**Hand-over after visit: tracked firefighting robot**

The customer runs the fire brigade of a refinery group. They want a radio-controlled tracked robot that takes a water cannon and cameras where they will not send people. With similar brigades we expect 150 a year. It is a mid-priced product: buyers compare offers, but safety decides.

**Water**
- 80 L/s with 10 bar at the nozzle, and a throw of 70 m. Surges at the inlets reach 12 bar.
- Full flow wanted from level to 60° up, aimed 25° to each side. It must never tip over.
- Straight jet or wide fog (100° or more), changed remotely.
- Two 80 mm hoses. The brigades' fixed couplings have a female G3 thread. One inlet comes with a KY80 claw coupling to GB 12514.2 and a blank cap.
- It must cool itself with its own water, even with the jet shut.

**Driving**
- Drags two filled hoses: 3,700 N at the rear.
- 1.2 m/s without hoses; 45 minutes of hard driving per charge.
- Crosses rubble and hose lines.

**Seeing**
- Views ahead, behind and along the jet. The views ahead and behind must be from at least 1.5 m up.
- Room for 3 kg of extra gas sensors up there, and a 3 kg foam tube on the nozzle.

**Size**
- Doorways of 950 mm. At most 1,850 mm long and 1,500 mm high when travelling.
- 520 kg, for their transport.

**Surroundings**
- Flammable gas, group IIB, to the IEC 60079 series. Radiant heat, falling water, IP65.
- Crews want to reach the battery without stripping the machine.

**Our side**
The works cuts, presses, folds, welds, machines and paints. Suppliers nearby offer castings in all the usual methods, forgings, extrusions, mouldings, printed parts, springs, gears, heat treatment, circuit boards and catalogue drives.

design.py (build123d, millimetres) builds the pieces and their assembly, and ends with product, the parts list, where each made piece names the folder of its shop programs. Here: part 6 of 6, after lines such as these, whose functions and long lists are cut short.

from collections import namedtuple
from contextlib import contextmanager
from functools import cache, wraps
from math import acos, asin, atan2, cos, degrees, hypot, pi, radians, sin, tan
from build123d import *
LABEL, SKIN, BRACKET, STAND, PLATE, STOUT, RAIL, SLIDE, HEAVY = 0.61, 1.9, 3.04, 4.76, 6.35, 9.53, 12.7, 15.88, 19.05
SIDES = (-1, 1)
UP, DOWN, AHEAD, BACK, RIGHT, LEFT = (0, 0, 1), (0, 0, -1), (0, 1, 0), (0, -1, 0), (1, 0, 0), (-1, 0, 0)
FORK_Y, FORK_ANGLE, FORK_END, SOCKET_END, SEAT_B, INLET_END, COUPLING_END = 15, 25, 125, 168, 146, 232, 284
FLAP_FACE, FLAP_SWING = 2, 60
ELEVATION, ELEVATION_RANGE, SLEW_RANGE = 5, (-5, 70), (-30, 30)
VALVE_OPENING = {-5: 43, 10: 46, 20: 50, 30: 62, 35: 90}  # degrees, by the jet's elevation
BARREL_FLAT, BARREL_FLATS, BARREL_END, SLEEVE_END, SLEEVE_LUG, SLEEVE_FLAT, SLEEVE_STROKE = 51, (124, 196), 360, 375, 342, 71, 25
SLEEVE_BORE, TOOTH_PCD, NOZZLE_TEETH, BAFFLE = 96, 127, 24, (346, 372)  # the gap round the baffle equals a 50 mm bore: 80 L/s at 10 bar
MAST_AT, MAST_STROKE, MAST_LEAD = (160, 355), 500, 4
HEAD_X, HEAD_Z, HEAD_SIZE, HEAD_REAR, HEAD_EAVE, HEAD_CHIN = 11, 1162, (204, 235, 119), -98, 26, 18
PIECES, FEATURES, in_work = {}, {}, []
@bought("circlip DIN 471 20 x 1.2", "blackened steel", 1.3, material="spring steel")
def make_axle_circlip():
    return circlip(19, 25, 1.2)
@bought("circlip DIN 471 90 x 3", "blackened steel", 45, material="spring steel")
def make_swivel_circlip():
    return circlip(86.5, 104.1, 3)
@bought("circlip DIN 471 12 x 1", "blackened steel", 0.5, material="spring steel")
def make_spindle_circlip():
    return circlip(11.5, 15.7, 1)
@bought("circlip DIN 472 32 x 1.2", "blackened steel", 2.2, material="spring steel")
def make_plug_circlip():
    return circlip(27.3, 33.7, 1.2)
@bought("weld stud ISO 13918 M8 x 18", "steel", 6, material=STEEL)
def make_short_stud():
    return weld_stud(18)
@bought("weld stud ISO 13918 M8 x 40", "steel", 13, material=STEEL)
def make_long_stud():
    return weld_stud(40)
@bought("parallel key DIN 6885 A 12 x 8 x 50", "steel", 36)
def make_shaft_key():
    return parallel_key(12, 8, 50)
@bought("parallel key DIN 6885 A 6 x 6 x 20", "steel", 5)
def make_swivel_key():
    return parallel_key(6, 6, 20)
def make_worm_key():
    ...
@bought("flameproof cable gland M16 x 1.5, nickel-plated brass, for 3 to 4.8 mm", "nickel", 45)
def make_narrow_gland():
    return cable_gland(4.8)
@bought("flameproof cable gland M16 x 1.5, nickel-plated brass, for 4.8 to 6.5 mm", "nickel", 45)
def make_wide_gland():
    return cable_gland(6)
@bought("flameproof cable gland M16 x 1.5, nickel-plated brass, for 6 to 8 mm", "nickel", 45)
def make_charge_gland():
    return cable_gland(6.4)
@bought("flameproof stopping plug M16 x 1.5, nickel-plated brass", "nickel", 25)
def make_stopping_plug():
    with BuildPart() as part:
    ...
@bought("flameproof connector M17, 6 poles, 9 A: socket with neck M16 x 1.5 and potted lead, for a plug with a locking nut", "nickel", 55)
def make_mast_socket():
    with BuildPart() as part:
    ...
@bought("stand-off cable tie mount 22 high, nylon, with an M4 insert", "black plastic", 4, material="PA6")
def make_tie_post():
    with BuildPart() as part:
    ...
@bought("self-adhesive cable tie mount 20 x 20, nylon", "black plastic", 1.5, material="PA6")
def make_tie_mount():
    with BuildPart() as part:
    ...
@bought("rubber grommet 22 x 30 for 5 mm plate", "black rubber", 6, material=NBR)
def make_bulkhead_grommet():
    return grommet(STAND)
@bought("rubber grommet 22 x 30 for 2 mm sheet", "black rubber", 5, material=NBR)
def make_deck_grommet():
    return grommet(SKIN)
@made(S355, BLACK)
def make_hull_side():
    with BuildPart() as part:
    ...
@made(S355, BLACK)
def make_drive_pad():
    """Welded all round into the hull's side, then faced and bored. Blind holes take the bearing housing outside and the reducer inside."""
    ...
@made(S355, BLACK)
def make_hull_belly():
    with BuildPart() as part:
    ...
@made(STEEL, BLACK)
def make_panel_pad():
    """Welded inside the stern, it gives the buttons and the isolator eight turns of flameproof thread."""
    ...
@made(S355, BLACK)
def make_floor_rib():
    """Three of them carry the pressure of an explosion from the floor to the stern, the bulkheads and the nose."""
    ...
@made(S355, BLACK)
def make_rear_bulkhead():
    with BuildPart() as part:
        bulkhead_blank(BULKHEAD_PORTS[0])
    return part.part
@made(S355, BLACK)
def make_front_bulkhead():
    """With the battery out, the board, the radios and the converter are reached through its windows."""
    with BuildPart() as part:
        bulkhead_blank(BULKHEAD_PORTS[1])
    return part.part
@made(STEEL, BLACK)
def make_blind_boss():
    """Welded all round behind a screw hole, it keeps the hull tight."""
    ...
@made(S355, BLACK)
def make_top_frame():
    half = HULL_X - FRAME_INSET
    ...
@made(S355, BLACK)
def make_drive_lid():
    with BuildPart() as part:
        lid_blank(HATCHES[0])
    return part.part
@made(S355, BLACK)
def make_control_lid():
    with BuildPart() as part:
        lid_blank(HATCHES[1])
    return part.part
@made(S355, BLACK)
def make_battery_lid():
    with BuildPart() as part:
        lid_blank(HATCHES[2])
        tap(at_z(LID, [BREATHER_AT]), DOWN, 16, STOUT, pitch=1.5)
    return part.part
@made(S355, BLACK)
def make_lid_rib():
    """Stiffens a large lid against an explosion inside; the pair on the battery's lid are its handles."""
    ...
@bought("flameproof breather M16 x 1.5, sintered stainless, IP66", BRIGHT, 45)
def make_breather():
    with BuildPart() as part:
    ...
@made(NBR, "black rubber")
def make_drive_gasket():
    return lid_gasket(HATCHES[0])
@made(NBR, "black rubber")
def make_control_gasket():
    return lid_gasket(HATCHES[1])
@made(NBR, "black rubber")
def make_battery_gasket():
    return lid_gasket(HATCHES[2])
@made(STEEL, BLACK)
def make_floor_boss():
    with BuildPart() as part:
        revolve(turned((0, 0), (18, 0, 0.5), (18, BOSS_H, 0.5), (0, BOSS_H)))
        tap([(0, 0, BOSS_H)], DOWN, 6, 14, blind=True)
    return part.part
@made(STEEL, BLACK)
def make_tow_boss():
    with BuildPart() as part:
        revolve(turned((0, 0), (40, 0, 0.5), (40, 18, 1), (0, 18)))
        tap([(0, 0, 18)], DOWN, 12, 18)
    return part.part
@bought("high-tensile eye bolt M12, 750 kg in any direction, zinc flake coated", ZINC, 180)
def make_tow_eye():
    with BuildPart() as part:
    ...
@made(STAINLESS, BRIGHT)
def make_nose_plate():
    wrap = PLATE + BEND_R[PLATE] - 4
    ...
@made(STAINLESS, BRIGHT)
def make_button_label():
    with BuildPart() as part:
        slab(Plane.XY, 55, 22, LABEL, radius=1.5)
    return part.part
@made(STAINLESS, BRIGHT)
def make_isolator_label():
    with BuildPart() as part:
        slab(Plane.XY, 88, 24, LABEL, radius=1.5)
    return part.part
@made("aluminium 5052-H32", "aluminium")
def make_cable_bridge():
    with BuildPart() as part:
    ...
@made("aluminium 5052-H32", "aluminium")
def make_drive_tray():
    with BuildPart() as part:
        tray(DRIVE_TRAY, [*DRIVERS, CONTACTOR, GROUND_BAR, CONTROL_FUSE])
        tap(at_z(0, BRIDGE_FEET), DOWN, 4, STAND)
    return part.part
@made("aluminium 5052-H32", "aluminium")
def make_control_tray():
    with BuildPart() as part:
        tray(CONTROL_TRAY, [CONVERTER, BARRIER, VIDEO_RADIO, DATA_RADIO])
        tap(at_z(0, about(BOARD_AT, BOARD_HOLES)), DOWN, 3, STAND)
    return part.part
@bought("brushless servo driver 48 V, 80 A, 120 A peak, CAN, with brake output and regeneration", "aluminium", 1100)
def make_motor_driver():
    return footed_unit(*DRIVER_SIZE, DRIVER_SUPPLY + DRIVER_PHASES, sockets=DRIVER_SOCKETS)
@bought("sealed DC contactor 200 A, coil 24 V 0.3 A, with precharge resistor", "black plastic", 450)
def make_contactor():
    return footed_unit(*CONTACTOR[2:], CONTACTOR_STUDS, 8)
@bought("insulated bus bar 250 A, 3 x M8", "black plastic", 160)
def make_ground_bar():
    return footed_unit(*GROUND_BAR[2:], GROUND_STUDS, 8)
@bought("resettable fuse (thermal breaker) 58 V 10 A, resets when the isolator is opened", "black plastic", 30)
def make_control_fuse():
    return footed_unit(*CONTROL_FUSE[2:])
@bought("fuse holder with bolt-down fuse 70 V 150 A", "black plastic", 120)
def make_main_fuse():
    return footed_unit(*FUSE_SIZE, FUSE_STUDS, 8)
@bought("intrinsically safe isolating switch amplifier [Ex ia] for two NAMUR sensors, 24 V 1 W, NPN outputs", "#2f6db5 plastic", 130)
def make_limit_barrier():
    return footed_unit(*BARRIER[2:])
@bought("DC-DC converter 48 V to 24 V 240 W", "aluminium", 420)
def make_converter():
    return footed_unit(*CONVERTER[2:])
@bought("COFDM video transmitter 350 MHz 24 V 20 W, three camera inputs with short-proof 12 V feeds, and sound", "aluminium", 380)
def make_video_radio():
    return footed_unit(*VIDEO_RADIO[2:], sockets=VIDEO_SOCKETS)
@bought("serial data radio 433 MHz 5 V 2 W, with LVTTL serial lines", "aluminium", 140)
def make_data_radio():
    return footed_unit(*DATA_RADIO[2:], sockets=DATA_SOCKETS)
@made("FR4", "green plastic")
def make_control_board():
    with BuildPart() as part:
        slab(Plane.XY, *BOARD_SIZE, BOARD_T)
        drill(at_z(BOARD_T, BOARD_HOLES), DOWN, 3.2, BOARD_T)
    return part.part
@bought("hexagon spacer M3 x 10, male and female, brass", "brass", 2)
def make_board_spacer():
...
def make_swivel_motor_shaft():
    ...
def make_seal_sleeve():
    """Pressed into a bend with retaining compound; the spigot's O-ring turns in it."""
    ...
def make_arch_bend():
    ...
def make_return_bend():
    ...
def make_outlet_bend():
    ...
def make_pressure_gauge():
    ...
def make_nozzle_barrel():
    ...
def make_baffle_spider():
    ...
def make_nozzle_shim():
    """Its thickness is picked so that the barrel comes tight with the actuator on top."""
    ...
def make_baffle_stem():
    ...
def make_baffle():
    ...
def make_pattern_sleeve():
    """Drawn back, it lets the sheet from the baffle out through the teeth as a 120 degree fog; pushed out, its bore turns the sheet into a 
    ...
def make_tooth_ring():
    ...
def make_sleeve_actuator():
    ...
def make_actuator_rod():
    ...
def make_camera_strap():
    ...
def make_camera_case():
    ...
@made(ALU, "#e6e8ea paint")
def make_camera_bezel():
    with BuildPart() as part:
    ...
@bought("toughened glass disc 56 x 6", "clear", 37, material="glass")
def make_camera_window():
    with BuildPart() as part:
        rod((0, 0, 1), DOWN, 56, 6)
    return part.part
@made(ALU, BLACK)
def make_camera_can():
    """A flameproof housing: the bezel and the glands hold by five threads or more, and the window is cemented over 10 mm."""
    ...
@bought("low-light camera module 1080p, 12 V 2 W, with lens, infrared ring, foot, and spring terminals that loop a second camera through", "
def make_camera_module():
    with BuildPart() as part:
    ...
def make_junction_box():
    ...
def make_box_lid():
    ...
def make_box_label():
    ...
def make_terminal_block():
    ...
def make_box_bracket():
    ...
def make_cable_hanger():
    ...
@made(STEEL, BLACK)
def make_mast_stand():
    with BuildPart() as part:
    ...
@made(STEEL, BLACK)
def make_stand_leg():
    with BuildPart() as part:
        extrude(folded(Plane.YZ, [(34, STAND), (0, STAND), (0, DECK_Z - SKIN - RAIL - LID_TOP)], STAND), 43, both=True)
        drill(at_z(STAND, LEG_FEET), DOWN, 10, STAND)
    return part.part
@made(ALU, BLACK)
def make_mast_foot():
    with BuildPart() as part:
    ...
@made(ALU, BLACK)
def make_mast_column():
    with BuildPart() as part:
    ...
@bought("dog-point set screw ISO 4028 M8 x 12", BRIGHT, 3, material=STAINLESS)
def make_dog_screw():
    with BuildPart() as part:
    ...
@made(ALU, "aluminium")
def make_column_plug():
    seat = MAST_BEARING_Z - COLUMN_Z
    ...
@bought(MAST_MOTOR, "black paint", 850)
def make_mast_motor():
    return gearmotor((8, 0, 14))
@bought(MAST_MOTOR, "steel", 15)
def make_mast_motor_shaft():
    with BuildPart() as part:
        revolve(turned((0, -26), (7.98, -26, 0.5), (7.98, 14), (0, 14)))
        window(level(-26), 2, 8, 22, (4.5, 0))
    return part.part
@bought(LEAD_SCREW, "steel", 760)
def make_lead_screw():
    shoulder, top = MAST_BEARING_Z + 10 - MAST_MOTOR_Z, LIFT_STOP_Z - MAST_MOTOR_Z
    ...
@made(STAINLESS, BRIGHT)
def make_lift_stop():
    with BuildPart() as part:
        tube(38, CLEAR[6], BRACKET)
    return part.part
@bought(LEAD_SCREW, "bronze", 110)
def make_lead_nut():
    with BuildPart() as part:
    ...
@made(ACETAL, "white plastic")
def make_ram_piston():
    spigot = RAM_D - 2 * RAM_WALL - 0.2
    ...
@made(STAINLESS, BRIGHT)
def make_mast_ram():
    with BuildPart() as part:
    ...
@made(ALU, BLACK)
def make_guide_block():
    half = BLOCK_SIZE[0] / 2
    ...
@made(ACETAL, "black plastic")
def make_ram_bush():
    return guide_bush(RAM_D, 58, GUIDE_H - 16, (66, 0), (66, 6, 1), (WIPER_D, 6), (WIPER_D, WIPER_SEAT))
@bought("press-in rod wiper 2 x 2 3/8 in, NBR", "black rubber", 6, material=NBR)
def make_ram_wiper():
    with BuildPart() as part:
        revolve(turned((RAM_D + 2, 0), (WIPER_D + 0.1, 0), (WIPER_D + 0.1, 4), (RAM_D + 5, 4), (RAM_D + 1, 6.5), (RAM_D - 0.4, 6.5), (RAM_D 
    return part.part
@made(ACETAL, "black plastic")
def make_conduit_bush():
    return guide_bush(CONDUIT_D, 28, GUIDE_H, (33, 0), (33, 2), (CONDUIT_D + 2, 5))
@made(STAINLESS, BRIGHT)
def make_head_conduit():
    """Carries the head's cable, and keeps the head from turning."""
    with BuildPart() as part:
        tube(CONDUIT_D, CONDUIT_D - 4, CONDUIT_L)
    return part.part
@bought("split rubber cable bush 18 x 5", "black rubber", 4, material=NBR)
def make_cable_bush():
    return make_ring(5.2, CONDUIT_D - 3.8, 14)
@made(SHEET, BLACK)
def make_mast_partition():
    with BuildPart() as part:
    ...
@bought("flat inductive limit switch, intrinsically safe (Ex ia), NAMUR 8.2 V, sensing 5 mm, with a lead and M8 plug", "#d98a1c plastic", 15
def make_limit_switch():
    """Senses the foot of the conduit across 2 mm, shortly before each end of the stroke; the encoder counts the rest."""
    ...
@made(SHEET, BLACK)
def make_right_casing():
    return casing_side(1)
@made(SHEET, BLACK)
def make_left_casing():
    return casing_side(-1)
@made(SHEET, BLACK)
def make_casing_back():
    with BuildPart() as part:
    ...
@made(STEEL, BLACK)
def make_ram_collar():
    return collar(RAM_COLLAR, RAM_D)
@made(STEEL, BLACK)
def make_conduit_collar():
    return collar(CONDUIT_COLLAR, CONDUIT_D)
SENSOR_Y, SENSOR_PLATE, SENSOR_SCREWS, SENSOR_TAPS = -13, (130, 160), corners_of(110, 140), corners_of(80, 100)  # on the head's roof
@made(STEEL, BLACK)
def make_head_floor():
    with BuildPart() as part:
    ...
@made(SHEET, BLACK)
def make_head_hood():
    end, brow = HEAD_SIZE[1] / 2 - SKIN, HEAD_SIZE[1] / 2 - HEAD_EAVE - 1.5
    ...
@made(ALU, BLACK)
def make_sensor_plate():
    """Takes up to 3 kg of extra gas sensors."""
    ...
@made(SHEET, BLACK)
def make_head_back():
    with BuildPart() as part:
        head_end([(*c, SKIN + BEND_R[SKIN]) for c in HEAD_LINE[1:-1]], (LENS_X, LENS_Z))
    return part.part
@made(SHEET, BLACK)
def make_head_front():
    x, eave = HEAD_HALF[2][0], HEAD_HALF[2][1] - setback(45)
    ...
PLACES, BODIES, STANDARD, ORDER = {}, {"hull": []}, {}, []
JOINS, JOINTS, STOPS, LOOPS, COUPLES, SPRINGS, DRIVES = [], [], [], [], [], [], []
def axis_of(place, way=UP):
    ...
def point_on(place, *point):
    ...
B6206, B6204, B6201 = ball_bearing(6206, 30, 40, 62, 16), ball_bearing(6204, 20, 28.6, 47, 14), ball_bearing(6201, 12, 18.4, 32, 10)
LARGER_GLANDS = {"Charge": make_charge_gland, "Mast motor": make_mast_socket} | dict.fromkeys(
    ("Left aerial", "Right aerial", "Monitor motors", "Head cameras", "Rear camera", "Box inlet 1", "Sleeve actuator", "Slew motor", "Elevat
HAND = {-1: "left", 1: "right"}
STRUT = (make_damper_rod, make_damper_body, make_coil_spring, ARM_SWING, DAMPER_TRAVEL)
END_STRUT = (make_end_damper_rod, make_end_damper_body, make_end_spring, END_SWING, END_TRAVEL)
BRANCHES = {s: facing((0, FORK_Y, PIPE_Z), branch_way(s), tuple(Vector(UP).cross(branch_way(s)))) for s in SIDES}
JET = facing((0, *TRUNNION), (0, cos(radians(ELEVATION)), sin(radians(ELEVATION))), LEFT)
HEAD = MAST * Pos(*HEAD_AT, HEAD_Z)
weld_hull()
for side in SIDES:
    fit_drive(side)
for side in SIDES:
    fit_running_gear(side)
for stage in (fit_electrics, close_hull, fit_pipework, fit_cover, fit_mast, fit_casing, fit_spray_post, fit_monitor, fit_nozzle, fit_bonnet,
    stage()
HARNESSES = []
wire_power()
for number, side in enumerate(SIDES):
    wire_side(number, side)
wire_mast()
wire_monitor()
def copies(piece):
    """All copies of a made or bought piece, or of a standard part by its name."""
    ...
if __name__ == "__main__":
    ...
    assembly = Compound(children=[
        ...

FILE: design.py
        *copies(make_swivel_housing),  # Swivel housing
        *copies("Stud M8x95"),  # Stud M8x95
        *copies(make_worm),  # Worm
        *copies(make_worm_key),  # Worm key
        *copies(make_swivel_motor),  # Swivel motor
        *copies(make_swivel_motor_shaft),  # Swivel motor shaft
        *copies(make_worm_cap),  # Worm cap
        *copies("Button screw M6x10"),  # Button screw M6x10
        *copies(make_arch_bend),  # Arch bend
        *copies(make_return_bend),  # Return bend
        *copies(make_seal_sleeve),  # Seal sleeve
        *copies(make_outlet_bend),  # Outlet bend
        *copies(make_box_bracket),  # Box bracket
        *copies(make_cable_hanger),  # Cable hanger
        *copies(make_pressure_gauge),  # Pressure gauge
        *copies(make_junction_box),  # Junction box
        *copies(make_terminal_block),  # Terminal block
        *copies("Cap screw M4x10"),  # Cap screw M4x10
        *copies("O ring 87x3"),  # O ring 87x3
        *copies(make_nozzle_barrel),  # Nozzle barrel
        *copies(make_baffle_spider),  # Baffle spider
        *copies(make_baffle_stem),  # Baffle stem
        *copies(make_nozzle_shim),  # Nozzle shim
        *copies(make_baffle),  # Baffle
        *copies("Lock nut M12"),  # Lock nut M12
        *copies("O ring 90x3"),  # O ring 90x3
        *copies(make_pattern_sleeve),  # Pattern sleeve
        *copies(make_tooth_ring),  # Tooth ring
        *copies("Button screw M3x10"),  # Button screw M3x10
        *copies(make_sleeve_actuator),  # Sleeve actuator
        *copies(make_actuator_rod),  # Actuator rod
        *copies("Cap screw M6x30"),  # Cap screw M6x30
        *copies(make_camera_case),  # Camera case
        *copies(make_camera_strap),  # Camera strap
        *copies(make_bonnet),  # Bonnet
        *copies(make_bonnet_tongue),  # Bonnet tongue
        *copies(make_bonnet_spacer),  # Bonnet spacer
        *copies(make_lamp_hood),  # Lamp hood
        *copies(make_head_lamp),  # Head lamp
        *copies(make_lamp_nut),  # Lamp nut
        *copies(make_obstacle_sensor),  # Obstacle sensor
        *copies(make_microphone),  # Microphone
        *copies(make_box_lid),  # Box lid
        *copies("O ring 117x3"),  # O ring 117x3
        *copies("Cap screw M5x25"),  # Cap screw M5x25
        *copies(make_box_label),  # Box label
        *copies(make_video_aerial),  # Video aerial
        *copies(make_data_aerial),  # Data aerial
        *copies(make_charge_cap),  # Charge cap
        *copies(make_hose_coupling),  # Hose coupling
        *copies(make_coupling_guard),  # Coupling guard
        *copies(make_coupling_gasket),  # Coupling gasket
        *copies(make_claw_seal),  # Claw seal
        *copies(make_coupling_cap),  # Coupling cap
        *copies(make_tether_knob),  # Tether knob
    ])

    product = {
        "name": "Tracked firefighting and reconnaissance robot",
        "yearly": 150,
        "pieces": PIECES,
        "bodies": BODIES,
        "joins": JOINS,
        "joints": JOINTS,
        "stops": STOPS,
        "loops": LOOPS,
        "couples": COUPLES,
        "springs": SPRINGS,
        "drives": DRIVES,
        "rolls": {"along": AHEAD, "wheels": [[f"{HAND[s]} sprocket", f"Sprocket-{k + 1}"] for k, s in enumerate(SIDES)]},
        # The nozzle carries its water and a foam tube, the head optional gas sensors
        "tools": [{"on": "Nozzle barrel-1", "at": point_on(JET, 0, 0, BARREL_END), "payload_kg": 3},
                  {"on": "Sensor plate-1", "at": point_on(HEAD, 0, SENSOR_Y, HEAD_SIZE[2] + PLATE), "payload_kg": 3}],
        # Supply rails
        #   48 V, 112 A, 160 A for seconds: battery, 150 A main fuse, isolator; through the contactor to both track drivers (35 and 16 mm2)
        #   48 V, 5.5 A: from the isolator through the 10 A control fuse to the converter (1.5 mm2)
        #   54.6 V, 10 A: from the capped socket on the deck to the battery's own switched and fused charge port (1.5 mm2)
        #   24 V, 10 A: converter to J1; through relay K1 to the H-bridges and, by F11, to the main valve (the mast waits while that runs);
        #   through F1 (3.15 A) to logic, radios and stop loop; and through the resettable F2 to F8 to the lamps, spray valve and sensors
        #   5 V, 3 A (U1) for the data radio, and through F9, F10 and a diode each for the encoders; 3.3 V (U2) for the logic; 12 V, 0.6 A from the video radio for the cameras
        # Motors and sensors
        #   Track motors, 53 A, with Hall sensors, encoders and brakes (0.9 A): a driver each (phase and "encoder and brake" harnesses), on CAN from J7 and J8
        #   Slew and elevation motors, 2.2 A, and sleeve, 0.9 A: U5, U6 and U7 on J4; encoders (A clock, B data) on J5 ("Monitor" harness, through the junction box)
        #   Mast motor, 2.2 A, with encoder: U8 on J11, through the flameproof socket; limit switches: through the barrier to J13
        #   Main valve, 0.85 A: J19, set by U10 and U11. Spray valve: Q1 on J6. Lamps: Q3 on J3 and J10
        #   Microphone: J18. Obstacle sensor: J12. Gas sensors: J2 and J14. Radios: J15 and J16
        #   Pressure transmitter, past the main valve, on J17, and tilt sensor U9: on a slope they close the valve further than VALVE_OPENING
        #   Stop button, on J9: in series with the coils of the contactor (Q2) and of K1, so it cuts every drive; the brakes close and the main valve shuts
        # The hose cap's tether
        "cables": [{"d": 4, "finish": "#d9d6a8 plastic", "through": [["hull", point_on(BRANCHES[1], 0, -5, COUPLING_END + 37), axis_of(BRANCHES[1], (0, -1, 1))],
                                                                     ["hull", point_on(BRANCHES[1], 0, -110, COUPLING_END + 70), DOWN],
                                                                     ["hull", point_on(BRANCHES[1], 0, -190, COUPLING_END + 17), axis_of(BRANCHES[1], DOWN)],
                                                                     ["hull", point_on(BRANCHES[1], 0, -57, INLET_END + 8), UP]]}],
        "harnesses": HARNESSES,
        "order": ORDER,
        "show": [{"move": {"roll": 700}, "seconds": 1.5},
                 {"move": {"lift": MAST_STROKE, "elevation": max(VALVE_OPENING) - ELEVATION}, "seconds": 1.3},
                 {"move": {"main valve": 90, "slew": SLEW_RANGE[1], "pattern": SLEEVE_STROKE}, "light": True, "seconds": 1},
                 {"move": {"slew": SLEW_RANGE[0], "elevation": 60}, "seconds": 1.2},
                 {"move": {"main valve": 0, "slew": 0, "pattern": 0}, "seconds": 0.6},
                 {"move": {"elevation": 0, "lift": 0}, "seconds": 1}],
        "spec": {"size": [820, 1660, 1320], "grams": 520000, "volts": 48, "watts": 4840, "ip": 65,
                 "flows": [{"of": "water", "bar": 10, "in": point_on(BRANCHES[-1], 0, 0, INLET_END - 15), "out": point_on(JET, 0, 25, BAFFLE[0] - 10),
                            "open": {"left flap": FLAP_SWING, "main valve": 90}, "shut": {"left flap": FLAP_SWING, "main valve": 0}}],
                 # The jet's recoil at 80 L/s, the drag of two filled hoses, the working pressure, and an explosion in the hull.
                 # The monitor is built for the full recoil at any elevation; the main valve allows it as VALVE_OPENING says.
                 "loads": [{"on": "Nozzle barrel-1", "newtons": 3600, "way": axis_of(JET, DOWN), "at": point_on(JET, 0, 0, BARREL_END)},
                           {"on": "Tow eye-1", "newtons": 3700, "way": BACK}, {"in": "Main pipe-1", "bar": 12}, {"in": "Arch bend-1", "bar": 12},
                           {"in": "Hull belly-1", "bar": 8}]},
    }
